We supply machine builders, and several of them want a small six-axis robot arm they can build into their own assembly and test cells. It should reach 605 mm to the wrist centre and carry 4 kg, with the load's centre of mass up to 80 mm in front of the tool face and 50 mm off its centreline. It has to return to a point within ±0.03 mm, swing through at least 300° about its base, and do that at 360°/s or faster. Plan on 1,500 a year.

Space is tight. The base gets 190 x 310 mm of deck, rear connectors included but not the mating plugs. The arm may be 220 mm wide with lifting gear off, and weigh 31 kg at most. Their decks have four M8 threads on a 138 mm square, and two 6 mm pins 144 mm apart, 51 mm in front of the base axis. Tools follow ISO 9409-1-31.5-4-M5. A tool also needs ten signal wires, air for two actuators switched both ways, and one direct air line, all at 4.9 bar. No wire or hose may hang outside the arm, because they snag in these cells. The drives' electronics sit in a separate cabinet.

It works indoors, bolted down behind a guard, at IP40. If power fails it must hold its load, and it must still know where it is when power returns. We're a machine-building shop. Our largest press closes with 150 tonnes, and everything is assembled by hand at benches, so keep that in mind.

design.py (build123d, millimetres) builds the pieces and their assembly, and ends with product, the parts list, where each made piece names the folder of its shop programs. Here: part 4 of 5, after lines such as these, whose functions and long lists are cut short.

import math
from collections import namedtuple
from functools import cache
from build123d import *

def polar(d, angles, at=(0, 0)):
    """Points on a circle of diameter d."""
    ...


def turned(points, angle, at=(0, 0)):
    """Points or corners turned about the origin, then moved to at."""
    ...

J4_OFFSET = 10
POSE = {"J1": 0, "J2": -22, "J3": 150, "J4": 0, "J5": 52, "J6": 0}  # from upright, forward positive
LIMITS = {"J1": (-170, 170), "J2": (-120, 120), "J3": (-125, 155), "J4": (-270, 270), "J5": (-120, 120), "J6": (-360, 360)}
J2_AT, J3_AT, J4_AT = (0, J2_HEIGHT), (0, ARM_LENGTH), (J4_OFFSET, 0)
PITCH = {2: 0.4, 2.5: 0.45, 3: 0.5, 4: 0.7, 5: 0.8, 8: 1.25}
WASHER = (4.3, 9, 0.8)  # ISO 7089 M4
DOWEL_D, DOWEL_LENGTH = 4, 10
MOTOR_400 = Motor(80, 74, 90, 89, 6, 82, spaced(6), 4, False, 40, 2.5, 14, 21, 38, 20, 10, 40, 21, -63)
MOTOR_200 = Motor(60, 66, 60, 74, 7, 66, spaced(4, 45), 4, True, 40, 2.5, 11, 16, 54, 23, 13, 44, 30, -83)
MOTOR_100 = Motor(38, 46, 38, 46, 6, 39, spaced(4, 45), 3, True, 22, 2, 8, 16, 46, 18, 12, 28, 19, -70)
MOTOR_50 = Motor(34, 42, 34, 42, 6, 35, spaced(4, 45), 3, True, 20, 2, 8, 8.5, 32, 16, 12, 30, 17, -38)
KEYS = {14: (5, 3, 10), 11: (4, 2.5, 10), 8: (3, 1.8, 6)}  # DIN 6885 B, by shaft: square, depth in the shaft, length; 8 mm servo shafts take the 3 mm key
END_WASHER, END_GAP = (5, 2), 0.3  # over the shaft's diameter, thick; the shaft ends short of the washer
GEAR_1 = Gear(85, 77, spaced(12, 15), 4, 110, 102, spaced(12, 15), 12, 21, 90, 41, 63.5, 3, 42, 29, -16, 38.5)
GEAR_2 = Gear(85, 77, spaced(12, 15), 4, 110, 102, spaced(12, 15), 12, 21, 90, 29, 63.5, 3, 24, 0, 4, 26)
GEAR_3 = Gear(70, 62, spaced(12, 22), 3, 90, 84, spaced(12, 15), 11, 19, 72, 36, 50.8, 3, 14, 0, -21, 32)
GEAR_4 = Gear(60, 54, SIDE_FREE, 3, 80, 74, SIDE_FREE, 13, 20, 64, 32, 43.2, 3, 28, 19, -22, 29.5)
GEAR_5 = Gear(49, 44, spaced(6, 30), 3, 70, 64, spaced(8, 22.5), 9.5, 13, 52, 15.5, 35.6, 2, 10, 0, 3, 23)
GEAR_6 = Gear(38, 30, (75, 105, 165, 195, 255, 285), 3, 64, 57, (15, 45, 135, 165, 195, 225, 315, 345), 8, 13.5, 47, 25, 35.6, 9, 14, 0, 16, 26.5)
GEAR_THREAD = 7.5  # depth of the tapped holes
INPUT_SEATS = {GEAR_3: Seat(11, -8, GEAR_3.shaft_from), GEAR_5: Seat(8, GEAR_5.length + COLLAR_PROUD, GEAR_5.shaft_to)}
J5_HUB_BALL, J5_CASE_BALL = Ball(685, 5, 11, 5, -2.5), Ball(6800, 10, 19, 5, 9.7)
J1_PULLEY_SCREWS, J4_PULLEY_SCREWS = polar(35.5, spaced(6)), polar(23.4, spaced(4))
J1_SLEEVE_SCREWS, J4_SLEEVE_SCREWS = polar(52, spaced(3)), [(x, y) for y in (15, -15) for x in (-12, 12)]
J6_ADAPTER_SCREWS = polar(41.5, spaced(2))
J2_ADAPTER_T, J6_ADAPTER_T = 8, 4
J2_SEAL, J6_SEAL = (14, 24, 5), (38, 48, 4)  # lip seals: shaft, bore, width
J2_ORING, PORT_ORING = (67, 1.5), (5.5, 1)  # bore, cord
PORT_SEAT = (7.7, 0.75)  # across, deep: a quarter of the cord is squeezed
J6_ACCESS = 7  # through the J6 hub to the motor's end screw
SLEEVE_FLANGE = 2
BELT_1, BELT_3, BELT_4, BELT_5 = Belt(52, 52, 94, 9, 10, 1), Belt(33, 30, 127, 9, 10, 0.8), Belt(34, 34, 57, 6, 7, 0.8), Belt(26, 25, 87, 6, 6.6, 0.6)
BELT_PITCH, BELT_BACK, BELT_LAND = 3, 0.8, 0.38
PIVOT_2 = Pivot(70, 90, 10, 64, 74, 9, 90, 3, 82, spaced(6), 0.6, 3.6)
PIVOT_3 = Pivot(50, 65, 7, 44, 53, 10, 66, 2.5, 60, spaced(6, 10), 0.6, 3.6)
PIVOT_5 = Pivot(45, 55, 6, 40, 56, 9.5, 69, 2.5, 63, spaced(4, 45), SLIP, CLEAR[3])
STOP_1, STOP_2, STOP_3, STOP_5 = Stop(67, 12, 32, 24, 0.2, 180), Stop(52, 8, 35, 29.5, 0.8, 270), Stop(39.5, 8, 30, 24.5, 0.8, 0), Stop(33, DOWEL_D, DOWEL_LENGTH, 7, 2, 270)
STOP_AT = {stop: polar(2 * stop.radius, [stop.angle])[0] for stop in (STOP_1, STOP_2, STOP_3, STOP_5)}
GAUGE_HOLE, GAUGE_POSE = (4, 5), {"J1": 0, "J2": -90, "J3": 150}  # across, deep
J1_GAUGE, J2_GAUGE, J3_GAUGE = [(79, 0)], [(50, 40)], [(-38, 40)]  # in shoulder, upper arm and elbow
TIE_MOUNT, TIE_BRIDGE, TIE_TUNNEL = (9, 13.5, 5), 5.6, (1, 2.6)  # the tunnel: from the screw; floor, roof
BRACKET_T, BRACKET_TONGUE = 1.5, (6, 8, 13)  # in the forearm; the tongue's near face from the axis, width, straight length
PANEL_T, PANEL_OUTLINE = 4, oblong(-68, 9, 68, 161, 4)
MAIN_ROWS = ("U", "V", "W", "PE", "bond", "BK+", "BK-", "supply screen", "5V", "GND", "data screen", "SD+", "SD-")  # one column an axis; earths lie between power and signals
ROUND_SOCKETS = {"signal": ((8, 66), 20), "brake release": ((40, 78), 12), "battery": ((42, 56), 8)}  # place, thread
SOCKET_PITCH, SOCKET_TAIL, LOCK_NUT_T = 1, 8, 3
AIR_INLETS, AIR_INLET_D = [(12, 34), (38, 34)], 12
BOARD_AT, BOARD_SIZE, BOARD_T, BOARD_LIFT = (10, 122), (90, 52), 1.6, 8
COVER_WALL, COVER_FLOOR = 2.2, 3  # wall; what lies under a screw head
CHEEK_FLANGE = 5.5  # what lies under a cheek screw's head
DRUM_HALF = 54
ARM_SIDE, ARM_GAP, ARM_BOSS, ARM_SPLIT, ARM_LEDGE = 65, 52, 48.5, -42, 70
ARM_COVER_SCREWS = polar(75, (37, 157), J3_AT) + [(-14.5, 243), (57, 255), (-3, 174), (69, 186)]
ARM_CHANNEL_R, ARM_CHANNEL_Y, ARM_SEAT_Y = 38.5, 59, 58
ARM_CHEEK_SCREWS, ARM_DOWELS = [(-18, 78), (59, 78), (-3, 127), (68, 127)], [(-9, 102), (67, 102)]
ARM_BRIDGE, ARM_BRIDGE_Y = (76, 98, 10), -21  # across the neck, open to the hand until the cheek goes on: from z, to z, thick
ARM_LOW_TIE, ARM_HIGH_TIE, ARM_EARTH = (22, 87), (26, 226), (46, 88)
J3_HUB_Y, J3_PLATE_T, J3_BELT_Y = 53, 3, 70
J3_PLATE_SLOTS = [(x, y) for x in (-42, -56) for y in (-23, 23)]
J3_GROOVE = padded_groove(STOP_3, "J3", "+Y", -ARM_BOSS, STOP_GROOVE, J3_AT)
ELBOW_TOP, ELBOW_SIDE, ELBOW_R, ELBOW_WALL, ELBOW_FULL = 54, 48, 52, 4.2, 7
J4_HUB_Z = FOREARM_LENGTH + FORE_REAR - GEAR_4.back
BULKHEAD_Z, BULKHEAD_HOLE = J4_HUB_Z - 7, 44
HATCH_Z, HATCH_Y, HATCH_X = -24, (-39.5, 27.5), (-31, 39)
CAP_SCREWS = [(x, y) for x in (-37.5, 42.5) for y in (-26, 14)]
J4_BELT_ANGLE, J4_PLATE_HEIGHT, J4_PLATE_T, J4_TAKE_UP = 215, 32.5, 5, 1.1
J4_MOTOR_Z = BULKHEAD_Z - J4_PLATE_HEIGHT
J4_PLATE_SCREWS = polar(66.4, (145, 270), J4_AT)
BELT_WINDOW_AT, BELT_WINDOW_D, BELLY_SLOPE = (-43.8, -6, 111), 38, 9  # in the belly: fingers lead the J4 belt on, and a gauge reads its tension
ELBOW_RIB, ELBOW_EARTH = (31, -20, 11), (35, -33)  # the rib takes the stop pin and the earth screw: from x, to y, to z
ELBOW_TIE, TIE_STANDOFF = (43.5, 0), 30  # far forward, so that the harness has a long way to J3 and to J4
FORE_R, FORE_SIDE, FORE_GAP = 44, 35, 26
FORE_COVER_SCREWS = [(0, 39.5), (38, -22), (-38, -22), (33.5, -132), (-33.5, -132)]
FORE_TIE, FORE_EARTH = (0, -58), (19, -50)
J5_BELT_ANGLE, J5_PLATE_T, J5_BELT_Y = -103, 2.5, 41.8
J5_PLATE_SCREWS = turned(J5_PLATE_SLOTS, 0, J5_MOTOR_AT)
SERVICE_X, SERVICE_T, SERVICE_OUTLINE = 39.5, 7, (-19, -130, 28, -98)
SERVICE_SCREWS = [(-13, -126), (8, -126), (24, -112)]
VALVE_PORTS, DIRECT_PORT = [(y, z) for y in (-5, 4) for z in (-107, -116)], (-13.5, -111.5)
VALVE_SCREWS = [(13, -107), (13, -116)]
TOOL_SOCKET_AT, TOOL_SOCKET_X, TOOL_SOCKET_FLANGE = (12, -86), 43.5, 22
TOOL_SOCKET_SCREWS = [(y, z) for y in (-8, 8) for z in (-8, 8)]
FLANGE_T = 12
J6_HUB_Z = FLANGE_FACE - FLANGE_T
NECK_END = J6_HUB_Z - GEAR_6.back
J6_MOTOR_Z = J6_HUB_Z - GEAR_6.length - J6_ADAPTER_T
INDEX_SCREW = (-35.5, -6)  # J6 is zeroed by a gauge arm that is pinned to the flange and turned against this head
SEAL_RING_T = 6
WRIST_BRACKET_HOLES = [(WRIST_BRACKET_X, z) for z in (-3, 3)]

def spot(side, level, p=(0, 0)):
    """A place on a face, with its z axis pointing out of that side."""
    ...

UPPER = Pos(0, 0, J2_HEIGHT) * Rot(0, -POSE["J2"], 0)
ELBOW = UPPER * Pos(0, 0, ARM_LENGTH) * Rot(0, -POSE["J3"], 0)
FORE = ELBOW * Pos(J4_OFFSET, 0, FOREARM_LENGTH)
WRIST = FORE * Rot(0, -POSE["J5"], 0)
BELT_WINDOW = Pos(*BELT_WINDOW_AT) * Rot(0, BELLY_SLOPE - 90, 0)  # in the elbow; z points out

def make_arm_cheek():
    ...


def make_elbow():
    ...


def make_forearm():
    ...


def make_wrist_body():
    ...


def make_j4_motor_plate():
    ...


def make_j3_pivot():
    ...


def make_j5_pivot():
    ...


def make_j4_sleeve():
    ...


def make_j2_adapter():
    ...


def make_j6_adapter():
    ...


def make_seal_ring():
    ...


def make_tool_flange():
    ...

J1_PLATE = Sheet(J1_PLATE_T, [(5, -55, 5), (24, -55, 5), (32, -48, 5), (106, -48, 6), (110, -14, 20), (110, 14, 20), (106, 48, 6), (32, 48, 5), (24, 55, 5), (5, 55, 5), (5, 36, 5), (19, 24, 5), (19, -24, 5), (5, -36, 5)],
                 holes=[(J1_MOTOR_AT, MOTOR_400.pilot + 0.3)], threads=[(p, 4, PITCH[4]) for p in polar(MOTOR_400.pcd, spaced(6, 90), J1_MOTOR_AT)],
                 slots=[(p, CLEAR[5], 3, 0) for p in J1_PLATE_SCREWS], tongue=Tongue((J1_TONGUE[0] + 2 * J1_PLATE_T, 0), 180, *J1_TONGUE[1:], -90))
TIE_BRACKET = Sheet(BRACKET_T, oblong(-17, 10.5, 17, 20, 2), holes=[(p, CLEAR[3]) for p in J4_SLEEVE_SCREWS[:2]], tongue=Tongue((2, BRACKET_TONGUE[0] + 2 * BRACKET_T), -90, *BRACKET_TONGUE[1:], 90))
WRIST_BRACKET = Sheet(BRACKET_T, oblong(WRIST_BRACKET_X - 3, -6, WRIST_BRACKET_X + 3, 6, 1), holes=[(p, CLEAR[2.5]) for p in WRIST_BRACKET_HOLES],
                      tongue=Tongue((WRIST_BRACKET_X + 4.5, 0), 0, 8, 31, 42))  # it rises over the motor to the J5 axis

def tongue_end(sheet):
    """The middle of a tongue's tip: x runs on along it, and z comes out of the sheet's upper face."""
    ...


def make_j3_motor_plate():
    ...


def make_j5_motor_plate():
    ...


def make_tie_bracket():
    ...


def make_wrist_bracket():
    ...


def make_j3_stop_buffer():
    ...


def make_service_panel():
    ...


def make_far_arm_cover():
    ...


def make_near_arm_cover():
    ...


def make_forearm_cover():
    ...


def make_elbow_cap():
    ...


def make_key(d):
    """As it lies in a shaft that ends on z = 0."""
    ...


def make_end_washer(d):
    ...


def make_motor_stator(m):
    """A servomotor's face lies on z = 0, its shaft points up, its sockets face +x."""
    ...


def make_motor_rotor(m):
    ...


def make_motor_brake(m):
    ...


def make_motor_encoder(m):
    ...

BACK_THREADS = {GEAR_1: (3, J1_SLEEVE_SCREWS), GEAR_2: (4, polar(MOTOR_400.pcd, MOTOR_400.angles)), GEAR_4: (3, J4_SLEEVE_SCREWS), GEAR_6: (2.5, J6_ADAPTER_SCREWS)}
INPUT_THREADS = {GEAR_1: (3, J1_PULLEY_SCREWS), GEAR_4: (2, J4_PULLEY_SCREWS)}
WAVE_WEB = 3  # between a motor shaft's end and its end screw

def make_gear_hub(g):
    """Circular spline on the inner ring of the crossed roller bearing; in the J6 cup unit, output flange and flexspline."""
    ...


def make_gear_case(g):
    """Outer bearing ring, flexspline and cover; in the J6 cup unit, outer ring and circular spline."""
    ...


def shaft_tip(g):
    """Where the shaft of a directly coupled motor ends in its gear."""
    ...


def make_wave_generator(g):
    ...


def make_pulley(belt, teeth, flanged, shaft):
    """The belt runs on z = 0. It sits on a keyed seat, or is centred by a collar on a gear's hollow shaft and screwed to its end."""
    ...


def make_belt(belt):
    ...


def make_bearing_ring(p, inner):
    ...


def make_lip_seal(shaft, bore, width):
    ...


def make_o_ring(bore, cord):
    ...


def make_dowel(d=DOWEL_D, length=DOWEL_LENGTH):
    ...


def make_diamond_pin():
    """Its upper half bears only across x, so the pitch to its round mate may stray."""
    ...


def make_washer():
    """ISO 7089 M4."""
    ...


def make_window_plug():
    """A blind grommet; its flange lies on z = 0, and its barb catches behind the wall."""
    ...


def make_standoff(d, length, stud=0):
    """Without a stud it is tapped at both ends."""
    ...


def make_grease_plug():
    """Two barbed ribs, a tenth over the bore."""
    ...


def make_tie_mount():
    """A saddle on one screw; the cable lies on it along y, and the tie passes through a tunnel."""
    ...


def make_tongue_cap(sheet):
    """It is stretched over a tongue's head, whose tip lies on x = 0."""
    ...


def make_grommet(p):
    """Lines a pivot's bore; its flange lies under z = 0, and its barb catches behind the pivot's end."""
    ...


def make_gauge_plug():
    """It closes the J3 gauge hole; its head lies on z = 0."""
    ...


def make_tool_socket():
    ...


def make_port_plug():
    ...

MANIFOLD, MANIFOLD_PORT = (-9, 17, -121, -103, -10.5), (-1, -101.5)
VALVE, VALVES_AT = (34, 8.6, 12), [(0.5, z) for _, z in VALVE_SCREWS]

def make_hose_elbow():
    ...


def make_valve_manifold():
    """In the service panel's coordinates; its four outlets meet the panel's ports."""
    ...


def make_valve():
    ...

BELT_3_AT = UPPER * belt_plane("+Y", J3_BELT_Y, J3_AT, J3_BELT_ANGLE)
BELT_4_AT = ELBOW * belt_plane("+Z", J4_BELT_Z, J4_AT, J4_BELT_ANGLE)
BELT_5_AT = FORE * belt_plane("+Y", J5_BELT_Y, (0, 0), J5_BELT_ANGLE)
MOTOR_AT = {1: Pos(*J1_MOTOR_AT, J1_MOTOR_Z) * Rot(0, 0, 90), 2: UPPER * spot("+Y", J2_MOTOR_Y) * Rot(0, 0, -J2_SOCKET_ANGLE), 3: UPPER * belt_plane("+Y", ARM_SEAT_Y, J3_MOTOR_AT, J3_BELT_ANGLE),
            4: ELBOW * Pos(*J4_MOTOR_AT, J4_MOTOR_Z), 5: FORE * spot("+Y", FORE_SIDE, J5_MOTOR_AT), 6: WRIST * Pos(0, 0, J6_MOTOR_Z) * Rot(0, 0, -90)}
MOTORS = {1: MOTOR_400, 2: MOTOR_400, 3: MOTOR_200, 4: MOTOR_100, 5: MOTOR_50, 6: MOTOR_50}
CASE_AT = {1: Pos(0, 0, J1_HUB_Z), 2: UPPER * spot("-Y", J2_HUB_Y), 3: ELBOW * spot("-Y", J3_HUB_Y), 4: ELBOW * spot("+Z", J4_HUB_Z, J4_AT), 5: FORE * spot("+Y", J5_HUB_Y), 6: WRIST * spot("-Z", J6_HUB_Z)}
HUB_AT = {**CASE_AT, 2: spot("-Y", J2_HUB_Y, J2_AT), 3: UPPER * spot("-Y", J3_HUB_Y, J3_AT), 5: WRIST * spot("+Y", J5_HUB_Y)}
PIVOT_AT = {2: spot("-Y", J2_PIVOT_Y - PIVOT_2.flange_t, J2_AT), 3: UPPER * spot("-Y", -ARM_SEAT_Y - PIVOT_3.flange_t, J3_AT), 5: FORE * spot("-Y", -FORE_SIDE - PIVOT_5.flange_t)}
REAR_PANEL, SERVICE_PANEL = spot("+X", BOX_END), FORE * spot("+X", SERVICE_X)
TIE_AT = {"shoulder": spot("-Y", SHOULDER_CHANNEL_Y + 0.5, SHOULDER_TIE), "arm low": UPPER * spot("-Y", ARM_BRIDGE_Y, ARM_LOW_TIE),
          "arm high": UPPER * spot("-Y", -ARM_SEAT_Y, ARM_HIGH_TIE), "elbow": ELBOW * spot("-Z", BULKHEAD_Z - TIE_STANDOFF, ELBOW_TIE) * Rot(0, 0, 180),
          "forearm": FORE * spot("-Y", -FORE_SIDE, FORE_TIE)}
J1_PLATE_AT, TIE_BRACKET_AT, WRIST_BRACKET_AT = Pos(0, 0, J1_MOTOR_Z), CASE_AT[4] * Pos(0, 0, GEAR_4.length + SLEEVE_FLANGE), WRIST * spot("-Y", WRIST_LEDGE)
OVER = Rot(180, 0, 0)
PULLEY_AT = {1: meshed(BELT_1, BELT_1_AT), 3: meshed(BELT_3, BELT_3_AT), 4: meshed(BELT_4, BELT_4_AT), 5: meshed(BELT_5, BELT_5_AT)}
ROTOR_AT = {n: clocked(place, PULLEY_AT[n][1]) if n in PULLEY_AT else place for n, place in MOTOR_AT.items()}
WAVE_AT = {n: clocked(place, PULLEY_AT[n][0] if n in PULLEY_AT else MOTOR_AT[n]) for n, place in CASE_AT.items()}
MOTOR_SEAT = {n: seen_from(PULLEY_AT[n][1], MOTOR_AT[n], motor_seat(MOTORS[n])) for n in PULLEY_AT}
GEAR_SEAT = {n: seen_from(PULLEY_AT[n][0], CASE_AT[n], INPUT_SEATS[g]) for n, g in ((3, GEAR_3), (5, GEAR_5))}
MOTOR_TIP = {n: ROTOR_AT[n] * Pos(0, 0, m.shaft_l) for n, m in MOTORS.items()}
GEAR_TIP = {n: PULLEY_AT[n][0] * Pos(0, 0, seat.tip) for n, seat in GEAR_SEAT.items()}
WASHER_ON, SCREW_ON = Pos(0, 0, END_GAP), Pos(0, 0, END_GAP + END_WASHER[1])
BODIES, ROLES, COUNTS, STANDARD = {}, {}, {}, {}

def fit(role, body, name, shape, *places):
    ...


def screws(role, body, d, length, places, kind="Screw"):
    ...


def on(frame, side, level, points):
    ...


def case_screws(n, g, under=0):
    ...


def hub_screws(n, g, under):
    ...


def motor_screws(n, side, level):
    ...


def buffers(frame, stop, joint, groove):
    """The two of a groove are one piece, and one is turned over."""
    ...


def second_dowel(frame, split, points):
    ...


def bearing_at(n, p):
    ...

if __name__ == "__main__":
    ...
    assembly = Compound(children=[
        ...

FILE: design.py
        *fit("J2 motor", "upper arm", "Servo 400 W encoder", make_motor_encoder(MOTOR_400), MOTOR_AT[2]),  # Servo 400 W encoder
        *screws("J2 motor screws", "upper arm", 4, 20, motor_screws(2, "-Z", -MOTOR_400.flange_t)),  # Screw M4x20
        *fit("J2 adapter", "upper arm", "J2 adapter", make_j2_adapter(), MOTOR_AT[2]),  # J2 adapter
        *fit("J2 seal", "upper arm", "J2 lip seal", make_lip_seal(*J2_SEAL), MOTOR_AT[2] * Pos(0, 0, 3)),  # J2 lip seal
        *fit("J2 O-ring", "upper arm", "J2 O-ring", make_o_ring(*J2_ORING), MOTOR_AT[2] * Pos(0, 0, J2_ADAPTER_T + 0.58)),  # J2 O-ring
        *fit("J2 stop", "upper arm", "J2 stop pin", make_dowel(STOP_2.d, STOP_2.length), UPPER * spot("-Y", STOP_2.sunk - DRUM_HALF, STOP_AT[STOP_2])),  # J2 stop pin
        *fit("arm cheek", "upper arm", "Arm cheek", make_arm_cheek(), UPPER),  # Arm cheek
        *screws("arm cheek screws", "upper arm", 5, 16, on(UPPER, "-Y", ARM_SPLIT - CHEEK_FLANGE, ARM_CHEEK_SCREWS)),  # Screw M5x16
        *fit("arm dowels", "upper arm", "Dowel", make_dowel(), UPPER * spot("-Y", ARM_SPLIT + DOWEL_LENGTH / 2, ARM_DOWELS[0])),  # Dowel
        *fit("arm dowels", "upper arm", "Diamond pin", make_diamond_pin(), second_dowel(UPPER, ARM_SPLIT, ARM_DOWELS)),  # Diamond pin
        *fit("J3 buffers", "upper arm", "J3 stop buffer", make_j3_stop_buffer(), *buffers(UPPER, STOP_3, "J3", J3_GROOVE)),  # J3 stop buffer
        *screws("arm earth screw", "upper arm", 3, 5, on(UPPER, "-Y", ARM_BRIDGE_Y, [ARM_EARTH])),  # Screw M3x5
        *fit("arm low tie mount", "upper arm", "Tie mount", make_tie_mount(), TIE_AT["arm low"]),  # Tie mount
        *screws("arm low tie screw", "upper arm", 3, 6, [TIE_AT["arm low"] * Pos(0, 0, TIE_MOUNT[2] - 3.2)]),  # Screw M3x6
        *fit("arm high tie mount", "upper arm", "Tie mount", make_tie_mount(), TIE_AT["arm high"]),  # Tie mount
        *screws("arm high tie screw", "upper arm", 3, 6, [TIE_AT["arm high"] * Pos(0, 0, TIE_MOUNT[2] - 3.2)]),  # Screw M3x6
        *fit("near arm cover", "upper arm", "Near arm cover", make_near_arm_cover(), UPPER * Pos(0, -ARM_SIDE, 0)),  # Near arm cover
        *screws("near arm cover screws", "upper arm", 3, 8, on(UPPER, "-Y", -ARM_SIDE - COVER_FLOOR, ARM_COVER_SCREWS)),  # Screw M3x8
        *fit("far arm cover", "upper arm", "Far arm cover", make_far_arm_cover(), UPPER * Pos(0, ARM_SIDE, 0)),  # Far arm cover
        *screws("far arm cover screws", "upper arm", 3, 8, on(UPPER, "+Y", ARM_SIDE + COVER_FLOOR, ARM_COVER_SCREWS)),  # Screw M3x8
        *fit("J3 motor plate", "upper arm", "J3 motor plate", make_j3_motor_plate(), MOTOR_AT[3]),  # J3 motor plate
        *screws("J3 plate screws", "upper arm", 3, 8, on(MOTOR_AT[3], "+Z", J3_PLATE_T, J3_PLATE_SLOTS)),  # Screw M3x8
        *fit("J3 motor", "upper arm", "Servo 200 W stator", make_motor_stator(MOTOR_200), MOTOR_AT[3]),  # Servo 200 W stator
        *fit("J3 motor", "J3 rotor", "Servo 200 W rotor", make_motor_rotor(MOTOR_200), ROTOR_AT[3]),  # Servo 200 W rotor
        *fit("J3 motor", "upper arm", "Servo 200 W brake", make_motor_brake(MOTOR_200), MOTOR_AT[3]),  # Servo 200 W brake
        *fit("J3 motor", "upper arm", "Servo 200 W encoder", make_motor_encoder(MOTOR_200), MOTOR_AT[3]),  # Servo 200 W encoder
        *screws("J3 motor screws", "upper arm", 4, 8, motor_screws(3, "+Z", J3_PLATE_T)),  # Screw M4x8
        *fit("J3 gear", "elbow", "J3 gear case", make_gear_case(GEAR_3), CASE_AT[3]),  # J3 gear case
        *fit("J3 gear", "upper arm", "J3 gear hub", make_gear_hub(GEAR_3), HUB_AT[3]),  # J3 gear hub
        *fit("J3 gear", "J3 input", "J3 wave generator", make_wave_generator(GEAR_3), WAVE_AT[3]),  # J3 wave generator
        *fit("J3 gear pulley", "J3 input", "J3 gear pulley", make_pulley(BELT_3, BELT_3.gear_teeth, True, GEAR_SEAT[3]), PULLEY_AT[3][0]),  # J3 gear pulley
        *fit("J3 gear key", "J3 input", "Key 4x10", make_key(GEAR_SEAT[3].d), GEAR_TIP[3]),  # Key 4x10
        *fit("J3 gear washer", "J3 input", "End washer 16", make_end_washer(GEAR_SEAT[3].d), GEAR_TIP[3] * WASHER_ON),  # End washer 16
        *screws("J3 gear pulley screw", "J3 input", 3, 8, [GEAR_TIP[3] * SCREW_ON], "Countersunk screw"),  # Countersunk screw M3x8
        *fit("J3 motor pulley", "J3 rotor", "J3 motor pulley", make_pulley(BELT_3, BELT_3.motor_teeth, False, MOTOR_SEAT[3]), PULLEY_AT[3][1]),  # J3 motor pulley
        *fit("J3 motor key", "J3 rotor", "Key 4x10", make_key(MOTOR_SEAT[3].d), MOTOR_TIP[3]),  # Key 4x10
        *fit("J3 motor washer", "J3 rotor", "End washer 16", make_end_washer(MOTOR_SEAT[3].d), MOTOR_TIP[3] * WASHER_ON),  # End washer 16
        *screws("J3 motor pulley screw", "J3 rotor", 3, 8, [MOTOR_TIP[3] * SCREW_ON], "Countersunk screw"),  # Countersunk screw M3x8
        *fit("J3 belt", "upper arm", "J3 belt", make_belt(BELT_3), BELT_3_AT),  # J3 belt
        *screws("J3 hub screws", "upper arm", 3, 10, hub_screws(3, GEAR_3, ARM_SEAT_Y - J3_HUB_Y)),  # Screw M3x10
        *fit("J3 gauge plug", "upper arm", "J3 gauge plug", make_gauge_plug(), *on(UPPER, "+Y", ARM_CHANNEL_Y, turned(J3_GAUGE, GAUGE_POSE["J3"], J3_AT))),  # J3 gauge plug
        *fit("J3 pivot", "upper arm", "J3 pivot", make_j3_pivot(), PIVOT_AT[3] * OVER),  # J3 pivot
        *fit("J3 grommet", "upper arm", "J3 grommet", make_grommet(PIVOT_3), PIVOT_AT[3] * OVER),  # J3 grommet
        *screws("J3 pivot screws", "upper arm", 3, 8, on(PIVOT_AT[3], "+Z", 0, polar(PIVOT_3.pcd, PIVOT_3.angles))),  # Screw M3x8
        *fit("J3 bearing", "elbow", "J3 bearing outer ring", make_bearing_ring(PIVOT_3, False), bearing_at(3, PIVOT_3)),  # J3 bearing outer ring
        *fit("J3 bearing", "upper arm", "J3 bearing inner ring", make_bearing_ring(PIVOT_3, True), bearing_at(3, PIVOT_3)),  # J3 bearing inner ring
        *fit("elbow", "elbow", "Elbow", make_elbow(), ELBOW),  # Elbow
        *screws("J3 case screws", "elbow", 3, 14, case_screws(3, GEAR_3)),  # Screw M3x14
        *fit("J3 stop", "elbow", "J3 stop pin", make_dowel(STOP_3.d, STOP_3.length), ELBOW * spot("-Y", STOP_3.sunk - ELBOW_SIDE, STOP_AT[STOP_3])),  # J3 stop pin
        *fit("elbow cap", "elbow", "Elbow cap", make_elbow_cap(), ELBOW * Pos(0, 0, HATCH_Z) * Rot(-90, 0, 0)),  # Elbow cap
        *screws("elbow cap screws", "elbow", 3, 8, on(ELBOW, "-Z", HATCH_Z - COVER_FLOOR, CAP_SCREWS)),  # Screw M3x8
        *fit("J4 motor plate", "elbow", "J4 motor plate", make_j4_motor_plate(), ELBOW * Pos(0, 0, J4_MOTOR_Z)),  # J4 motor plate
        *fit("J4 plate washers", "elbow", "Washer M4", make_washer(), *on(ELBOW, "-Z", J4_MOTOR_Z, J4_PLATE_SCREWS)),  # Washer M4
        *screws("J4 plate screws", "elbow", 4, 40, on(ELBOW, "-Z", J4_MOTOR_Z - WASHER[2], J4_PLATE_SCREWS)),  # Screw M4x40
        *fit("tie standoff", "elbow", "Tie standoff", make_standoff(3, TIE_STANDOFF), ELBOW * spot("-Z", BULKHEAD_Z, ELBOW_TIE)),  # Tie standoff
        *screws("tie standoff screw", "elbow", 3, 16, on(ELBOW, "+Z", J4_HUB_Z + 3, [ELBOW_TIE])),  # Screw M3x16
        *fit("elbow tie mount", "elbow", "Tie mount", make_tie_mount(), TIE_AT["elbow"]),  # Tie mount
        *screws("elbow tie screw", "elbow", 3, 6, [TIE_AT["elbow"] * Pos(0, 0, TIE_MOUNT[2] - 3.2)]),  # Screw M3x6
        *screws("elbow earth screw", "elbow", 3, 5, on(ELBOW, "-Z", HATCH_Z, [ELBOW_EARTH])),  # Screw M3x5
        *fit("window plug", "elbow", "Window plug", make_window_plug(), ELBOW * BELT_WINDOW),  # Window plug
        *fit("J4 motor", "elbow", "Servo 100 W stator", make_motor_stator(MOTOR_100), MOTOR_AT[4]),  # Servo 100 W stator
        *fit("J4 motor", "J4 rotor", "Servo 100 W rotor", make_motor_rotor(MOTOR_100), ROTOR_AT[4]),  # Servo 100 W rotor
        *fit("J4 motor", "elbow", "Servo 100 W brake", make_motor_brake(MOTOR_100), MOTOR_AT[4]),  # Servo 100 W brake
        *fit("J4 motor", "elbow", "Servo 100 W encoder", make_motor_encoder(MOTOR_100), MOTOR_AT[4]),  # Servo 100 W encoder
        *screws("J4 motor screws", "elbow", 3, 10, motor_screws(4, "+Z", J4_PLATE_T), "Countersunk screw"),  # Countersunk screw M3x10
        *fit("J4 gear", "forearm", "J4 gear case", make_gear_case(GEAR_4), CASE_AT[4]),  # J4 gear case
        *fit("J4 gear", "elbow", "J4 gear hub", make_gear_hub(GEAR_4), HUB_AT[4]),  # J4 gear hub
        *fit("J4 gear", "J4 input", "J4 wave generator", make_wave_generator(GEAR_4), WAVE_AT[4]),  # J4 wave generator
        *fit("J4 gear pulley", "J4 input", "J4 gear pulley", make_pulley(BELT_4, BELT_4.gear_teeth, True, GEAR_4), PULLEY_AT[4][0]),  # J4 gear pulley
        *screws("J4 gear pulley screws", "J4 input", 2, 12, on(PULLEY_AT[4][0], "-Z", -BELT_4.face / 2 - BELT_4.rim, J4_PULLEY_SCREWS)),  # Screw M2x12
        *fit("J4 motor pulley", "J4 rotor", "J4 motor pulley", make_pulley(BELT_4, BELT_4.motor_teeth, False, MOTOR_SEAT[4]), PULLEY_AT[4][1]),  # J4 motor pulley
        *fit("J4 motor key", "J4 rotor", "Key 3x6", make_key(MOTOR_SEAT[4].d), MOTOR_TIP[4]),  # Key 3x6
        *fit("J4 motor washer", "J4 rotor", "End washer 13", make_end_washer(MOTOR_SEAT[4].d), MOTOR_TIP[4] * WASHER_ON),  # End washer 13
        *screws("J4 motor pulley screw", "J4 rotor", 3, 8, [MOTOR_TIP[4] * SCREW_ON], "Countersunk screw"),  # Countersunk screw M3x8
        *fit("J4 belt", "elbow", "J4 belt", make_belt(BELT_4), BELT_4_AT),  # J4 belt
        *screws("J4 hub screws", "elbow", 3, 12, hub_screws(4, GEAR_4, J4_HUB_Z - BULKHEAD_Z)),  # Screw M3x12
        *fit("forearm", "forearm", "Forearm", make_forearm(), FORE),  # Forearm
        *screws("J4 case screws", "forearm", 3, 12, case_screws(4, GEAR_4)),  # Screw M3x12
        *fit("J4 sleeve", "forearm", "J4 sleeve", make_j4_sleeve(), CASE_AT[4] * spot("-Z", GEAR_4.length + SLEEVE_FLANGE)),  # J4 sleeve
        *fit("tie bracket", "forearm", "Tie bracket", make_tie_bracket(), TIE_BRACKET_AT),  # Tie bracket
        *fit("bracket cap", "forearm", "Bracket cap", make_tongue_cap(TIE_BRACKET), TIE_BRACKET_AT * tongue_end(TIE_BRACKET)),  # Bracket cap
        *screws("J4 sleeve screws", "forearm", 3, 8, on(CASE_AT[4], "+Z", GEAR_4.length + SLEEVE_FLANGE + BRACKET_T, J4_SLEEVE_SCREWS[:2])),  # Screw M3x8
        *screws("J4 sleeve screws", "forearm", 3, 8, on(CASE_AT[4], "+Z", GEAR_4.length + SLEEVE_FLANGE, J4_SLEEVE_SCREWS[2:])),  # Screw M3x8
        *fit("service panel", "forearm", "Service panel", make_service_panel(), SERVICE_PANEL),  # Service panel
        *screws("service panel screws", "forearm", 3, 12, on(SERVICE_PANEL, "+Z", SERVICE_T, SERVICE_SCREWS)),  # Screw M3x12
        *fit("port O-rings", "forearm", "Port O-ring", make_o_ring(*PORT_ORING), *on(SERVICE_PANEL, "+Z", PORT_SEAT[1] / 2, VALVE_PORTS)),  # Port O-ring
        *fit("valves", "forearm", "Valve manifold", make_valve_manifold(), SERVICE_PANEL),  # Valve manifold
        *fit("valves", "forearm", "Solenoid valve", make_valve(), *on(SERVICE_PANEL, "+Z", MANIFOLD[4], VALVES_AT)),  # Solenoid valve
        *screws("manifold screws", "forearm", 3, 12, on(SERVICE_PANEL, "+Z", SERVICE_T, VALVE_SCREWS), "Countersunk screw"),  # Countersunk screw M3x12
        *fit("hose elbow", "forearm", "Hose elbow", make_hose_elbow(), SERVICE_PANEL * Pos(*DIRECT_PORT)),  # Hose elbow
        *fit("port plugs", "forearm", "Port plug", make_port_plug(), *on(SERVICE_PANEL, "+Z", SERVICE_T, VALVE_PORTS + [DIRECT_PORT])),  # Port plug
        *fit("tool socket", "forearm", "Tool socket", make_tool_socket(), FORE * spot("+X", TOOL_SOCKET_X, TOOL_SOCKET_AT)),  # Tool socket
        *screws("tool socket screws", "forearm", 2.5, 8, on(FORE, "+X", TOOL_SOCKET_X + 4, turned(TOOL_SOCKET_SCREWS, 0, TOOL_SOCKET_AT))),  # Screw M2.5x8
        *fit("J5 stop", "forearm", "Dowel", make_dowel(), FORE * spot("+Y", -FORE_GAP - STOP_5.sunk, STOP_AT[STOP_5])),  # Dowel
        *fit("forearm tie mount", "forearm", "Tie mount", make_tie_mount(), TIE_AT["forearm"]),  # Tie mount
        *screws("forearm tie screw", "forearm", 3, 6, [TIE_AT["forearm"] * Pos(0, 0, TIE_MOUNT[2] - 3.2)]),  # Screw M3x6
        *screws("forearm earth screw", "forearm", 3, 5, on(FORE, "-Y", -FORE_SIDE, [FORE_EARTH])),  # Screw M3x5
        *fit("near forearm cover", "forearm", "Forearm cover", make_forearm_cover(), FORE * Pos(0, -FORE_SIDE, 0) * Rot(0, 0, 180)),  # Forearm cover
        *screws("near forearm cover screws", "forearm", 3, 8, on(FORE, "-Y", -FORE_SIDE - COVER_FLOOR, FORE_COVER_SCREWS)),  # Screw M3x8
        *fit("far forearm cover", "forearm", "Forearm cover", make_forearm_cover(), FORE * Pos(0, FORE_SIDE, 0)),  # Forearm cover
        *screws("far forearm cover screws", "forearm", 3, 8, on(FORE, "+Y", FORE_SIDE + COVER_FLOOR, FORE_COVER_SCREWS)),  # Screw M3x8
        *fit("J5 motor plate", "forearm", "J5 motor plate", make_j5_motor_plate(), MOTOR_AT[5]),  # J5 motor plate
        *screws("J5 plate screws", "forearm", 3, 8, on(FORE, "+Y", FORE_SIDE + J5_PLATE_T, J5_PLATE_SCREWS)),  # Screw M3x8
        *fit("J5 motor", "forearm", "Servo 50 W stator", make_motor_stator(MOTOR_50), MOTOR_AT[5]),  # Servo 50 W stator
        *fit("J5 motor", "J5 rotor", "Servo 50 W rotor", make_motor_rotor(MOTOR_50), ROTOR_AT[5]),  # Servo 50 W rotor
        *fit("J5 motor", "forearm", "Servo 50 W brake", make_motor_brake(MOTOR_50), MOTOR_AT[5]),  # Servo 50 W brake
        *fit("J5 motor", "forearm", "Servo 50 W encoder", make_motor_encoder(MOTOR_50), MOTOR_AT[5]),  # Servo 50 W encoder
        *screws("J5 motor screws", "forearm", 3, 8, motor_screws(5, "+Z", J5_PLATE_T), "Countersunk screw"),  # Countersunk screw M3x8
        *fit("J5 gear", "forearm", "J5 gear case", make_gear_case(GEAR_5), CASE_AT[5]),  # J5 gear case
        *fit("J5 gear", "wrist", "J5 gear hub", make_gear_hub(GEAR_5), HUB_AT[5]),  # J5 gear hub
        *fit("J5 gear", "J5 input", "J5 wave generator", make_wave_generator(GEAR_5), WAVE_AT[5]),  # J5 wave generator
        *fit("J5 gear", "wrist", "J5 hub bearing outer ring", make_bearing_ring(J5_HUB_BALL, False), CASE_AT[5] * Pos(0, 0, J5_HUB_BALL.z)),  # J5 hub bearing outer ring
        *fit("J5 gear", "J5 input", "J5 hub bearing inner ring", make_bearing_ring(J5_HUB_BALL, True), CASE_AT[5] * Pos(0, 0, J5_HUB_BALL.z)),  # J5 hub bearing inner ring
        *fit("J5 gear", "forearm", "J5 case bearing outer ring", make_bearing_ring(J5_CASE_BALL, False), CASE_AT[5] * Pos(0, 0, J5_CASE_BALL.z)),  # J5 case bearing outer ring
        *fit("J5 gear", "J5 input", "J5 case bearing inner ring", make_bearing_ring(J5_CASE_BALL, True), CASE_AT[5] * Pos(0, 0, J5_CASE_BALL.z)),  # J5 case bearing inner ring
        *fit("J5 gear pulley", "J5 input", "J5 gear pulley", make_pulley(BELT_5, BELT_5.gear_teeth, True, GEAR_SEAT[5]), PULLEY_AT[5][0]),  # J5 gear pulley
        *fit("J5 gear key", "J5 input", "Key 3x6", make_key(GEAR_SEAT[5].d), GEAR_TIP[5]),  # Key 3x6
        *fit("J5 gear washer", "J5 input", "End washer 13", make_end_washer(GEAR_SEAT[5].d), GEAR_TIP[5] * WASHER_ON),  # End washer 13
        *screws("J5 gear pulley screw", "J5 input", 3, 8, [GEAR_TIP[5] * SCREW_ON], "Countersunk screw"),  # Countersunk screw M3x8
        *fit("J5 motor pulley", "J5 rotor", "J5 motor pulley", make_pulley(BELT_5, BELT_5.motor_teeth, False, MOTOR_SEAT[5]), PULLEY_AT[5][1]),  # J5 motor pulley
        *fit("J5 motor key", "J5 rotor", "Key 3x6", make_key(MOTOR_SEAT[5].d), MOTOR_TIP[5]),  # Key 3x6
        *fit("J5 motor washer", "J5 rotor", "End washer 13", make_end_washer(MOTOR_SEAT[5].d), MOTOR_TIP[5] * WASHER_ON),  # End washer 13
        *screws("J5 motor pulley screw", "J5 rotor", 3, 8, [MOTOR_TIP[5] * SCREW_ON], "Countersunk screw"),  # Countersunk screw M3x8

        *fit("J5 belt", "forearm", "J5 belt", make_belt(BELT_5), BELT_5_AT),  # J5 belt
        *screws("J5 case screws", "forearm", 3, 8, on(CASE_AT[5], "+Z", GEAR_5.back, polar(GEAR_5.pcd, GEAR_5.angles))),  # Screw M3x8
        *fit("J5 pivot", "forearm", "J5 pivot", make_j5_pivot(), PIVOT_AT[5] * OVER),  # J5 pivot
        *fit("J5 grommet", "forearm", "J5 grommet", make_grommet(PIVOT_5), PIVOT_AT[5] * OVER),  # J5 grommet
        *screws("J5 pivot screws", "forearm", 3, 8, on(PIVOT_AT[5], "+Z", 0, polar(PIVOT_5.pcd, PIVOT_5.angles))),  # Screw M3x8
        *fit("J5 bearing", "wrist", "J5 bearing outer ring", make_bearing_ring(PIVOT_5, False), bearing_at(5, PIVOT_5)),  # J5 bearing outer ring
        *fit("J5 bearing", "forearm", "J5 bearing inner ring", make_bearing_ring(PIVOT_5, True), bearing_at(5, PIVOT_5)),  # J5 bearing inner ring
        *fit("wrist body", "wrist", "Wrist body", make_wrist_body(), WRIST),  # Wrist body
        *screws("J5 hub screws", "wrist", 3, 10, hub_screws(5, GEAR_5, 4), "Countersunk screw"),  # Countersunk screw M3x10
        *screws("index screw", "wrist", 3, 6, on(WRIST, "+Z", NECK_END, [INDEX_SCREW])),  # Screw M3x6
        *fit("wrist bracket", "wrist", "Wrist bracket", make_wrist_bracket(), WRIST_BRACKET_AT),  # Wrist bracket
        *fit("wrist bracket cap", "wrist", "Bracket cap", make_tongue_cap(WRIST_BRACKET), WRIST_BRACKET_AT * tongue_end(WRIST_BRACKET)),  # Bracket cap
        *screws("wrist bracket screws", "wrist", 2.5, 8, on(WRIST_BRACKET_AT, "+Z", BRACKET_T, WRIST_BRACKET_HOLES)),  # Screw M2.5x8
        *fit("J6 motor", "wrist", "Servo 50 W stator", make_motor_stator(MOTOR_50), MOTOR_AT[6]),  # Servo 50 W stator
        *fit("J6 motor", "J6 rotor", "Servo 50 W rotor", make_motor_rotor(MOTOR_50), ROTOR_AT[6]),  # Servo 50 W rotor
        *fit("J6 motor", "wrist", "Servo 50 W brake", make_motor_brake(MOTOR_50), MOTOR_AT[6]),  # Servo 50 W brake
        *fit("J6 motor", "wrist", "Servo 50 W encoder", make_motor_encoder(MOTOR_50), MOTOR_AT[6]),  # Servo 50 W encoder
        *screws("J6 motor screws", "wrist", 3, 8, motor_screws(6, "+Z", J6_ADAPTER_T), "Countersunk screw"),  # Countersunk screw M3x8
        *fit("J6 adapter", "wrist", "J6 adapter", make_j6_adapter(), WRIST * Pos(0, 0, J6_MOTOR_Z)),  # J6 adapter
        *screws("J6 adapter screws", "wrist", 2.5, 10, on(WRIST, "-Z", J6_MOTOR_Z, J6_ADAPTER_SCREWS)),  # Screw M2.5x10
        *fit("J6 gear", "wrist", "J6 gear case", make_gear_case(GEAR_6), CASE_AT[6]),  # J6 gear case
        *fit("J6 gear", "flange", "J6 gear hub", make_gear_hub(GEAR_6), HUB_AT[6]),  # J6 gear hub
        *fit("J6 gear", "J6 rotor", "J6 wave generator", make_wave_generator(GEAR_6), WAVE_AT[6]),  # J6 wave generator
        *fit("seal ring", "wrist", "Seal ring", make_seal_ring(), WRIST * Pos(0, 0, J6_HUB_Z - GEAR_6.front)),  # Seal ring
        *fit("J6 seal", "wrist", "J6 lip seal", make_lip_seal(*J6_SEAL), CASE_AT[6] * Pos(0, 0, GEAR_6.front - J6_SEAL[2])),  # J6 lip seal
        *screws("J6 case screws", "wrist", 3, 20, case_screws(6, GEAR_6, SEAL_RING_T)),  # Screw M3x20
        *fit("grease plug", "flange", "Grease plug", make_grease_plug(), HUB_AT[6]),  # Grease plug
        *fit("tool flange", "flange", "Tool flange", make_tool_flange(), WRIST * Pos(0, 0, J6_HUB_Z)),  # Tool flange
        *screws("J6 hub screws", "flange", 3, 12, hub_screws(6, GEAR_6, FLANGE_T - 5)),  # Screw M3x12
        *fit("J2 motor key", "J2 rotor", "Key 5x10", make_key(MOTOR_400.shaft), MOTOR_TIP[2]),  # Key 5x10
        *fit("J6 motor key", "J6 rotor", "Key 3x6", make_key(MOTOR_50.shaft), MOTOR_TIP[6]),  # Key 3x6
        *screws("J2 end screw", "J2 rotor", 3, 8, [CASE_AT[2] * spot("-Z", shaft_tip(GEAR_2) - WAVE_WEB)]),  # Screw M3x8
        *screws("J6 end screw", "J6 rotor", 3, 8, [CASE_AT[6] * spot("-Z", shaft_tip(GEAR_6) - WAVE_WEB)]),  # Screw M3x8
    ])

    # ------------------------------------------------------------ pieces
    def at(frame, *xyz):
        return list((frame * Pos(*xyz)).position)

    def toward(frame, side):
        return list(Plane(frame * spot(side, 0)).z_dir)

    def threads(d, points, start, end, male=False, pitch=None):
        return [{"male": male, "d": d, "pitch": pitch or PITCH[d], "from": [*p, start], "to": [*p, end]} for p in points]

    def bought(name, material, finish, grams, listed=(), **more):
        return {"bought": name, "material": material, "finish": finish, "grams": grams, "threads": list(listed), **more}

    WHITE, CREAM, CENTRE = "#eef0f2 paint", "#dcd5bb plastic", [(0, 0)]
    MADE = [("aluminium A356", WHITE, ["Base", "Shoulder", "Shoulder cheek", "Upper arm", "Arm cheek", "Elbow", "Forearm"]),
            ("aluminium 6061-T6", "#1b1c20 anodised", ["Wrist body", "Seal ring"]),
            ("aluminium 6061-T6", "#6b7078 anodised", ["Service panel"]),
            ("aluminium 6061-T6", "aluminium", ["J2 adapter", "J6 adapter", "J4 motor plate", "Lifting plate", "Lifting block"]),
            ("steel C45", "blackened steel", ["Tool flange", "J2 pivot", "J3 pivot", "J5 pivot"]),
            ("alloy steel 42CrMo4", "blackened steel", ["J1 stop block"]),
            ("aluminium 6061-T6", "#55585c anodised", ["J1 sleeve", "J4 sleeve"]),
            ("aluminium 1050-H14", "aluminium", ["J1 stop buffer"]),
            ("aluminium 5052-H32", "aluminium", ["J2 stop buffer", "J3 stop buffer"]),
            ("steel DC01", WHITE, ["Side cover"]),
            ("mild steel S235", "zinc steel", ["J1 motor plate"]),
            ("steel DC01", "zinc steel", ["J3 motor plate", "J5 motor plate", "Tie bracket", "Wrist bracket", "Bottom plate"]),
            ("mild steel S235", "dark grey paint", ["Connector plate"]),
            ("ABS V0", CREAM, ["Near shoulder cover", "Far shoulder cover", "Near arm cover", "Far arm cover", "Forearm cover"]),
            ("ABS V0", "#eef0f2 plastic", ["Elbow cap"]),
            ("FR4", "green", ["Backup board"])]
    pieces = {name: {"folder": name.lower().replace(" ", "_"), "material": material, "finish": finish} for material, finish, names in MADE for name in names}
    for watts, m, torque, grams in ((400, MOTOR_400, 1.27, (900, 280, 400, 60)), (200, MOTOR_200, 0.64, (620, 170, 260, 50)), (100, MOTOR_100, 0.32, (290, 80, 130, 30)), (50, MOTOR_50, 0.12, (170, 45, 90, 25))):
        name = f"AC servomotor 200 V {watts} W, {torque} N m, 6000 rpm at most, with shaft seal, 24 V spring-applied brake and 17-bit multi-turn encoder"
        pieces[f"Servo {watts} W stator"] = bought(name, "aluminium, steel and copper", "black paint", grams[0], threads(m.screw, polar(m.pcd, m.angles), 0, -m.flange_t) if m.tapped else [])
        pieces[f"Servo {watts} W rotor"] = bought(name, "steel", "bright steel", grams[1], threads(3, CENTRE, m.shaft_l, m.shaft_l - GEAR_THREAD))
        pieces[f"Servo {watts} W brake"] = bought(name, "steel", "zinc steel", grams[2])
        pieces[f"Servo {watts} W encoder"] = bought(name, "PBT-GF30", "dark red plastic", grams[3])
    RATIO = {1: 80, 2: 120, 3: 100, 4: 80, 5: 100, 6: 50}
    for n, g, kind, grams in ((1, GEAR_1, "hollow unit 25", (1150, 420, 380)), (2, GEAR_2, "high-torque simple unit 25, 87 N m rated, 217 N m peak", (530, 430, 190)), (3, GEAR_3, "input shaft unit 20", (720, 290, 140)),
                              (4, GEAR_4, "hollow unit 17", (460, 210, 180)), (5, GEAR_5, "flat input shaft unit 14 on two ball bearings", (160, 85, 55)), (6, GEAR_6, "flat cup unit 14", (170, 95, 45))):
        name = f"strain wave reducer, {kind}, {RATIO[n]} to 1, with crossed roller bearing"
        pieces[f"J{n} gear case"] = bought(name, "alloy steel", "blackened steel" if n == 6 else "grey steel", grams[0], threads(*BACK_THREADS[g], g.length, g.length - GEAR_THREAD) if g in BACK_THREADS else [])
        pieces[f"J{n} gear hub"] = bought(name, "bearing steel", "blackened steel", grams[1], threads(g.screw, polar(g.hub_pcd, g.hub_angles), 0, GEAR_THREAD))
        pieces[f"J{n} wave generator"] = bought(name, "bearing steel", "bright steel", grams[2], threads(*INPUT_THREADS[g], g.shaft_from, g.shaft_from + GEAR_THREAD) if g in INPUT_THREADS else [])
        if g in INPUT_SEATS:
            tip = INPUT_SEATS[g].tip
            pieces[f"J{n} wave generator"]["threads"] = threads(3, CENTRE, tip, tip - math.copysign(GEAR_THREAD, tip))
    for ring, grams in (("hub bearing outer", 1.3), ("hub bearing inner", 0.6), ("case bearing outer", 3.7), ("case bearing inner", 1.8)):
        pieces[f"J5 {ring} ring"] = bought(pieces["J5 gear case"]["bought"], "bearing steel", "ground steel", grams)
    for d, (square, _, length) in KEYS.items():
        across = d + END_WASHER[0]
        pieces[f"Key {square}x{length}"] = bought(f"parallel key DIN6885 B {square} x {square} x {length}, steel C45", "steel", "bright steel", round(square ** 2 * length / 127, 1))
        pieces[f"End washer {across}"] = bought(f"countersunk shaft end washer {across} x {END_WASHER[1]} for M3, steel", "steel", "blackened steel", round(across ** 2 / 90, 1))
    for n, belt, g, grams in ((1, BELT_1, GEAR_1, (42, 48)), (3, BELT_3, GEAR_3, (20, 14)), (4, BELT_4, GEAR_4, (12, 15)), (5, BELT_5, GEAR_5, (8, 7))):
        for end, teeth, bore, mass in (("gear", belt.gear_teeth, g.bore or GEAR_SEAT[n].d, grams[0]), ("motor", belt.motor_teeth, MOTORS[n].shaft, grams[1])):
            fitting = f"centring collar {g.shaft_d} H7" if bore == g.bore else "H7 with keyway DIN 6885"
            pieces[f"J{n} {end} pulley"] = bought(f"timing pulley HTD 3M, {teeth} teeth, {belt.width} mm belt, bore {bore}, {fitting}", "aluminium 7075", "aluminium", mass)
        pieces[f"J{n} belt"] = bought(f"timing belt round-tooth 3 mm, {belt.width} wide, endless, {belt.teeth * BELT_PITCH} long, {belt.teeth} teeth", "rubber", "black rubber", round(belt.teeth * belt.width / 150), flexible=True)
    for n, p, number, grams in ((2, PIVOT_2, 6814, (85, 50)), (3, PIVOT_3, 6810, (32, 20)), (5, PIVOT_5, 6709, (17, 10))):
        pieces[f"J{n} grommet"] = bought(f"sleeve grommet for a {p.bore} mm bore, nbr", "rubber NBR", "black rubber", round(p.bore / 12))
        for ring, mass in zip(("outer", "inner"), grams):
            pieces[f"J{n} bearing {ring} ring"] = bought(f"deep groove ball bearing {number}-2RS C3, {p.journal} x {p.od} x {p.width}", "bearing steel", "ground steel", mass)
    for kind, poles, grams in (("signal", 17, 30), ("brake release", 12, 16), ("battery", 3, 7)):
        d = ROUND_SOCKETS[kind][1]
        pieces[f"{kind.capitalize()} socket"] = bought(f"circular connector M{d}, {poles} pins, panel, rear mount, 30 V, 1.5 A", "brass", "nickel", grams, threads(d, CENTRE, 0, 13, True, SOCKET_PITCH))
        pieces[f"Lock nut M{d}"] = bought(f"panel lock nut M{d} x {SOCKET_PITCH}", "brass", "nickel", d / 5, threads(d, CENTRE, 0, LOCK_NUT_T, pitch=SOCKET_PITCH))
    for n, stop, grams in ((1, STOP_1, 28), (2, STOP_2, 13.7), (3, STOP_3, 11.7)):
        pieces[f"J{n} stop pin"] = bought(f"hardened and ground dowel pin {stop.d} x {stop.length}, ISO 8734", "bearing steel", "ground steel", grams)
    for cap, sheet in (("J1 tongue cap", J1_PLATE), ("Bracket cap", TIE_BRACKET)):
        pieces[cap] = bought(f"push-on end cap for flat bar {sheet.tongue.width} x {sheet.t}, nbr", "rubber NBR", "black rubber", sheet.t / 15)
    VALVE_UNIT = "valve island: two 5/2 double-solenoid valves, 24 V 0.5 W, on a gasketed sub-base"
    pieces |= STANDARD | {
        "Main socket": bought(f"heavy-duty panel connector, {6 * len(MAIN_ROWS)} solder contacts, 250 V 10 A", "aluminium", "dark grey paint", 230),
        "Tool socket": bought("circular connector, 10 pins, square flange, 30 V 1.5 A", "PBT-GF30", "black plastic", 8),
        "Air inlet": bought("bulkhead air fitting PT 1/4 to 4 mm push-in, 10 bar", "brass", "nickel", 22, threads(AIR_INLET_D, CENTRE, 0, -SOCKET_TAIL, True, SOCKET_PITCH)),
        "Valve manifold": bought(VALVE_UNIT, "aluminium", "aluminium", 13, threads(3, VALVE_SCREWS, 0, -6.5)),
        "Solenoid valve": bought(VALVE_UNIT, "PBT-GF30", "light grey plastic", 14),
        "Hose elbow": bought("barbed elbow fitting M5 for 3 mm hose, with gasket", "brass", "brass", 3, threads(5, CENTRE, 0, 3, True)),
        "Port plug": bought("screw plug M5 with gasket, black nickel-plated brass", "brass", "dark grey steel", 2, threads(5, CENTRE, 0, -3, True)),
        "J3 gauge plug": bought(f"push-in plug with a flat head for a {GAUGE_HOLE[0]} mm hole, nbr", "rubber NBR", "black rubber", 0.2),
        "Board standoff": bought("male-female hexagon standoff M3 x 8 + 4, brass", "brass", "nickel", 2, threads(3, CENTRE, 0, -PANEL_T, True) + threads(3, CENTRE, BOARD_LIFT, BOARD_LIFT - 7)),
        "Tie standoff": bought(f"female hexagon standoff M3 x {TIE_STANDOFF}, steel", "steel", "zinc steel", 5.5, threads(3, CENTRE, 0, 7) + threads(3, CENTRE, TIE_STANDOFF, TIE_STANDOFF - 7)),
        "Tie mount": bought("screw-on cable tie mount 9 x 13.5 with a closed tunnel, M3", "PA6", "white plastic", 0.6),
        "J2 lip seal": bought("rotary shaft seal 14 x 24 x 5, nbr", "rubber NBR", "black rubber", 3),
        "J6 lip seal": bought("rotary shaft seal 38 x 48 x 4, nbr", "rubber NBR", "black rubber", 5),
        "J2 O-ring": {"bought": f"ORING {J2_ORING[0]}x{J2_ORING[1]}"},
        "Port O-ring": {"bought": f"ORING {PORT_ORING[0]}x{PORT_ORING[1]}"},
        "Grease plug": bought(f"ribbed sealing plug for a {J6_ACCESS} mm bore, nbr", "rubber NBR", "black rubber", 0.3),
        "Window plug": bought(f"blind grommet for a {BELT_WINDOW_D} mm hole, nbr", "rubber NBR", "light grey rubber", 4),
        "Diamond pin": bought(f"diamond locating pin {DOWEL_D} x {DOWEL_LENGTH}, hardened, shank ground to m6", "bearing steel", "ground steel", 0.8),
        "Dowel": {"bought": f"ISO2338 {DOWEL_D}x{DOWEL_LENGTH}"},
        "Washer M4": {"bought": "ISO7089 M4"},
        "Earth nut": {"bought": "ISO4032 M5"}}

    # ------------------------------------------------------------ joints and drives
    WORLD, LINKS = Pos(), ["base", "shoulder", "upper arm", "elbow", "forearm", "wrist", "flange"]
    AXES = {1: (WORLD, "+Z"), 2: (UPPER, "-Y"), 3: (ELBOW, "-Y"), 4: (FORE, "+Z"), 5: (FORE, "-Y"), 6: (WRIST, "+Z")}
    MOTOR_LINK = {1: "base", 2: "upper arm", 3: "upper arm", 4: "elbow", 5: "forearm", 6: "wrist"}
    TURNS = {1: -RATIO[1], 2: -RATIO[2] - 1, 3: -RATIO[3], 4: -RATIO[4], 5: RATIO[5] + 1, 6: -RATIO[6]}  # of the wave generator, seen from the motor's link
    # No rating exceeds the reducer's, or motor x ratio x 0.65; a motor's peak is three times its rated torque, and top speed takes 5,700 rpm.
    # Stretched level, with 4 kg at the wrist's allowed moment, J2 holds 68 N m.
    RATINGS = {1: (63, 137, 425), 2: (87, 167, 283), 3: (40, 82, 309), 4: (16.6, 43, 425), 5: (7.7, 19, 327), 6: (3.7, 11.7, 680)}  # N m rated and peak, degrees a second
    joints, couples, drives = [], [], []
    for n, (frame, side) in AXES.items():
        name, axis, first = f"J{n}", toward(frame, side), f"J{n} input" if n in PULLEY_AT else f"J{n} rotor"
        joints += [{"name": name, "type": "hinge", "on": LINKS[n - 1], "moves": LINKS[n], "at": at(CASE_AT[n], 0, 0, 8), "axis": axis, "range": [limit - POSE[name] for limit in LIMITS[name]]},
                   {"name": f"J{n} rotor", "type": "hinge", "on": MOTOR_LINK[n], "moves": f"J{n} rotor", "at": at(MOTOR_AT[n], 0, 0, 0), "axis": axis}]
        couples.append({"follows": first, "drive": name, "ratio": TURNS[n], "between": [f"J{n} wave generator-1", f"J{n} gear {'hub' if n > 4 else 'case'}-1"], "unit": True})
        if n in PULLEY_AT:
            joints.append({"name": first, "type": "hinge", "on": MOTOR_LINK[n], "moves": first, "at": at(CASE_AT[n], 0, 0, 8), "axis": axis})
            couples.append({"follows": f"J{n} rotor", "drive": first, "between": [f"J{n} motor pulley-1", f"J{n} gear pulley-1"], "belt": f"J{n} belt-1"})
        drives.append({"joint": name, "by": ROLES[f"J{n} motor"][:2], **dict(zip(("rated", "peak", "speed"), RATINGS[n])), "brake": True})

    joins = [["J2 lip seal-1", "J2 adapter-1", "press"], ["J6 lip seal-1", "Seal ring-1", "press"], ["Grease plug-1", "J6 gear hub-1", "press"],
             ["J1 tongue cap-1", "J1 motor plate-1", "press"], ["Window plug-1", "Elbow-1", "press"], ["J3 gauge plug-1", "Upper arm-1", "press"],
             *([*ROLES[cap], *ROLES[bracket], "press"] for cap, bracket in (("bracket cap", "tie bracket"), ("wrist bracket cap", "wrist bracket"))),
             ["J1 stop block-1", "Base-1", "glue"],  # silicone keeps block and buffers from rattling; the groove takes the load
             *([buffer, casting, "glue"] for n, casting in ((1, "Base-1"), (2, "Shoulder cheek-1"), (3, "Arm cheek-1")) for buffer in ROLES[f"J{n} buffers"]),
             *([f"J{n} grommet-1", f"J{n} pivot-1", "press"] for n in PIVOT_AT),
             *([f"J{n} bearing outer ring-1", housing, "press"] for n, housing in ((2, "Upper arm-1"), (3, "Elbow-1"), (5, "Wrist body-1")))]
    for housing, *roles in (("Shoulder-1", "shoulder stop", "shoulder dowels"), ("Upper arm-1", "J2 stop", "arm dowels"), ("Elbow-1", "J3 stop"), ("Forearm-1", "J5 stop")):
        joins += [[pin, housing, "press"] for role in roles for pin in ROLES[role]]

    # ------------------------------------------------------------ order of assembly
    def put(frame, side, travel, *roles):
        """Steps that bring these roles in, one after the other, from that side of a frame."""
        return [{"put": [role] if role[0] == "@" else ROLES[role], "from": toward(frame, side), "travel": travel} for role in roles]

    def group(name, first, *steps):
        return [{"group": name, "steps": [{"put": ROLES[first]}, *(step for some in steps for step in some)]}]

    def belt_on(n):
        # Fingers hold the J1 belt open through the side window, and the J4 belt through the window in the elbow's belly.
        return [{"put": ROLES[f"J{n} belt"], "in_place": "wound"}]

    def pulley_on(n, end):
        frame = PULLEY_AT[n][end == "motor"]
        return put(frame, "+Z", 30, f"J{n} {end} key", f"J{n} {end} pulley", f"J{n} {end} washer", f"J{n} {end} pulley screw")

    def belt_motor(n):
        return group(f"J{n} motor unit", f"J{n} motor", put(MOTOR_AT[n], "+Z", 110, f"J{n} motor plate"), put(MOTOR_AT[n], "-Z" if n == 1 else "+Z", 90, f"J{n} motor screws"),
                     pulley_on(n, "motor"), put(MOTOR_AT[n], "-Z", 40, *ROLES.keys() & {f"J{n} tongue cap"}))

    def moves(frame, *steps):
        return [[length * v for v in toward(frame, side)] for side, length in steps]

    order = [step for some in (
        *(belt_motor(n) for n in PULLEY_AT),
        group("J6 drive", "J6 motor", put(WRIST, "+Z", 50, "J6 adapter", "J6 motor screws", "J6 motor key", "J6 gear", "J6 end screw"), put(WRIST, "-Z", 80, "J6 adapter screws")),
        group("J6 seal unit", "seal ring", put(WRIST, "-Z", 20, "J6 seal")),
        group("wrist bracket unit", "wrist bracket", put(WRIST_BRACKET_AT * tongue_end(WRIST_BRACKET), "+X", 20, "wrist bracket cap")),
        group("tie post", "tie standoff", put(ELBOW, "-Z", 20, "elbow tie mount", "elbow tie screw")),  # its tie is looped through now, and drawn up through the hatch
        group("J4 gear unit", "J4 gear", put(FORE, "-Z", 30, "J4 gear pulley", "J4 gear pulley screws"), put(FORE, "+Z", 80, "J4 sleeve", "tie bracket", "J4 sleeve screws", "bracket cap")),
        group("service unit", "service panel", put(FORE, "-X", 40, "hose elbow", "port O-rings", "valves"), put(FORE, "+X", 30, "manifold screws", "port plugs")),
        group("forearm unit", "forearm", put(FORE, "-Z", 70, "@J4 gear unit", "J4 case screws"), put(FORE, "+Z", 120, "wrist body"),
              put(FORE, "+Y", 40, "J5 gear", "J5 case screws"), put(FORE, "-Y", 80, "J5 hub screws", "@wrist bracket unit", "wrist bracket screws"),
              put(FORE, "-Y", 80, "J5 bearing", "J5 stop", "J5 pivot", "J5 pivot screws", "J5 grommet", "forearm tie mount", "forearm tie screw", "forearm earth screw"),
              put(WRIST, "+Z", 110, "@J6 drive", "@J6 seal unit", "J6 case screws", "index screw", "grease plug", "tool flange", "J6 hub screws"),
              pulley_on(5, "gear"), put(FORE, "+Y", 90, "@J5 motor unit"), belt_on(5), put(FORE, "+Y", 90, "J5 plate screws"),
              put(FORE, "+X", 50, "@service unit", "service panel screws")),
        group("elbow unit", "elbow", [{"put": ["@tie post"], "path": moves(ELBOW, ("-Z", 3), ("-X", ELBOW_TIE[0] - J4_OFFSET), ("+Z", 90))}],
              put(ELBOW, "+Z", 80, "tie standoff screw", "@forearm unit"), put(ELBOW, "-Z", 220, "J4 hub screws"),
              [{"put": ["@J4 motor unit"], "path": moves(ELBOW, ("-Z", 2), ("+Y", 1.2), ("-Z", 33), ("+X", 8), ("-Z", 170))}], belt_on(4), put(ELBOW, "-Z", 190, "J4 plate washers", "J4 plate screws"),
              put(ELBOW, "+Y", 60, "J3 gear", "J3 case screws"), put(ELBOW, "-Y", 30, "J3 bearing", "J3 stop"),
              put(ELBOW, "-Z", 60, "elbow earth screw"), put(ELBOW * BELT_WINDOW, "+Z", 20, "window plug")),
        group("J2 drive", "J2 adapter", put(UPPER, "-Y", 40, "J2 seal", "J2 motor"), put(UPPER, "+Y", 50, "J2 O-ring", "J2 motor key", "J2 gear", "J2 end screw"), put(UPPER, "-Y", 100, "J2 motor screws")),
        group("arm cheek unit", "arm cheek", put(UPPER, "+Y", 30, "J3 buffers"), put(UPPER, "-Y", 30, "arm high tie mount", "arm high tie screw")),
        group("shoulder cheek unit", "shoulder cheek", put(WORLD, "+Y", 30, "J2 buffers")),
        group("upper arm unit", "upper arm", put(UPPER, "+Y", 120, "@J2 drive", "J2 case screws"),
              put(UPPER, "-Y", 60, "J2 bearing", "J2 stop", "arm dowels", "arm low tie mount", "arm low tie screw", "arm earth screw")),
        group("J1 gear unit", "J1 gear", put(WORLD, "-Z", 40, "J1 gear pulley", "J1 gear pulley screws"), put(WORLD, "+Z", 90, "J1 sleeve", "J1 sleeve screws")),
        group("shoulder unit", "shoulder", put(WORLD, "-Z", 80, "@J1 gear unit", "J1 case screws", "shoulder stop"), put(WORLD, "-Y", 70, "shoulder dowels")),
        group("connector unit", "connector plate", put(WORLD, "+X", 60, "rear sockets", "main socket screws"),
              put(WORLD, "-X", 40, "inlet nuts", "round sockets", "earth stud", "board standoffs", "backup board", "board screws"), put(WORLD, "+X", 30, "socket nuts", "earth lock nut", "earth terminal nut")),
        [{"put": ROLES["base"]}], put(WORLD, "+Z", 80, "J1 buffers", "base stop", "@shoulder unit"), put(WORLD, "-Z", 190, "J1 hub screws", "@J1 motor unit"), belt_on(1),
        put(WORLD, "-Z", 190, "J1 plate screws", "base earth screw"), put(WORLD, "+X", 60, "@connector unit", "connector plate screws"),
        put(WORLD, "-Y", 180, "@upper arm unit"), put(WORLD, "+Y", 40, "J2 hub screws"),
        put(WORLD, "-Y", 80, "@shoulder cheek unit", "shoulder cheek screws", "J2 pivot", "J2 pivot screws", "J2 grommet", "shoulder tie mount", "shoulder tie screw", "shoulder earth screw"),
        put(WORLD, "-Y", 180, "@elbow unit"), put(WORLD, "+Y", 50, "J3 hub screws"), pulley_on(3, "gear"),
        put(WORLD, "+Y", 130, "@J3 motor unit"), belt_on(3), put(WORLD, "+Y", 130, "J3 plate screws"), put(WORLD, "-Y", 70, "@arm cheek unit", "arm cheek screws", "J3 pivot", "J3 pivot screws", "J3 grommet"),
        group("tool lead", "tool socket"), put(FORE, "+X", 30, "@tool lead", "tool socket screws"),
        put(UPPER, "+Y", 40, "J3 gauge plug"),  # once J3 is zeroed
        *(put(WORLD, side, 70, f"{which} {link} cover", f"{which} {link} cover screws") for link in ("shoulder", "arm", "forearm") for which, side in (("near", "-Y"), ("far", "+Y"))),
        put(ELBOW, "-Z", 60, "elbow cap", "elbow cap screws"), put(WORLD, "-Z", 30, "bottom plate", "bottom plate screws"), put(WORLD, "+Y", 40, "side cover", "side cover screws"),
        *(put(WORLD, side, 50, f"{which} lifting block", f"{which} lifting plate", f"{which} lifting screws") for which, side in (("near", "-Y"), ("far", "+Y"))),
    ) for step in some]
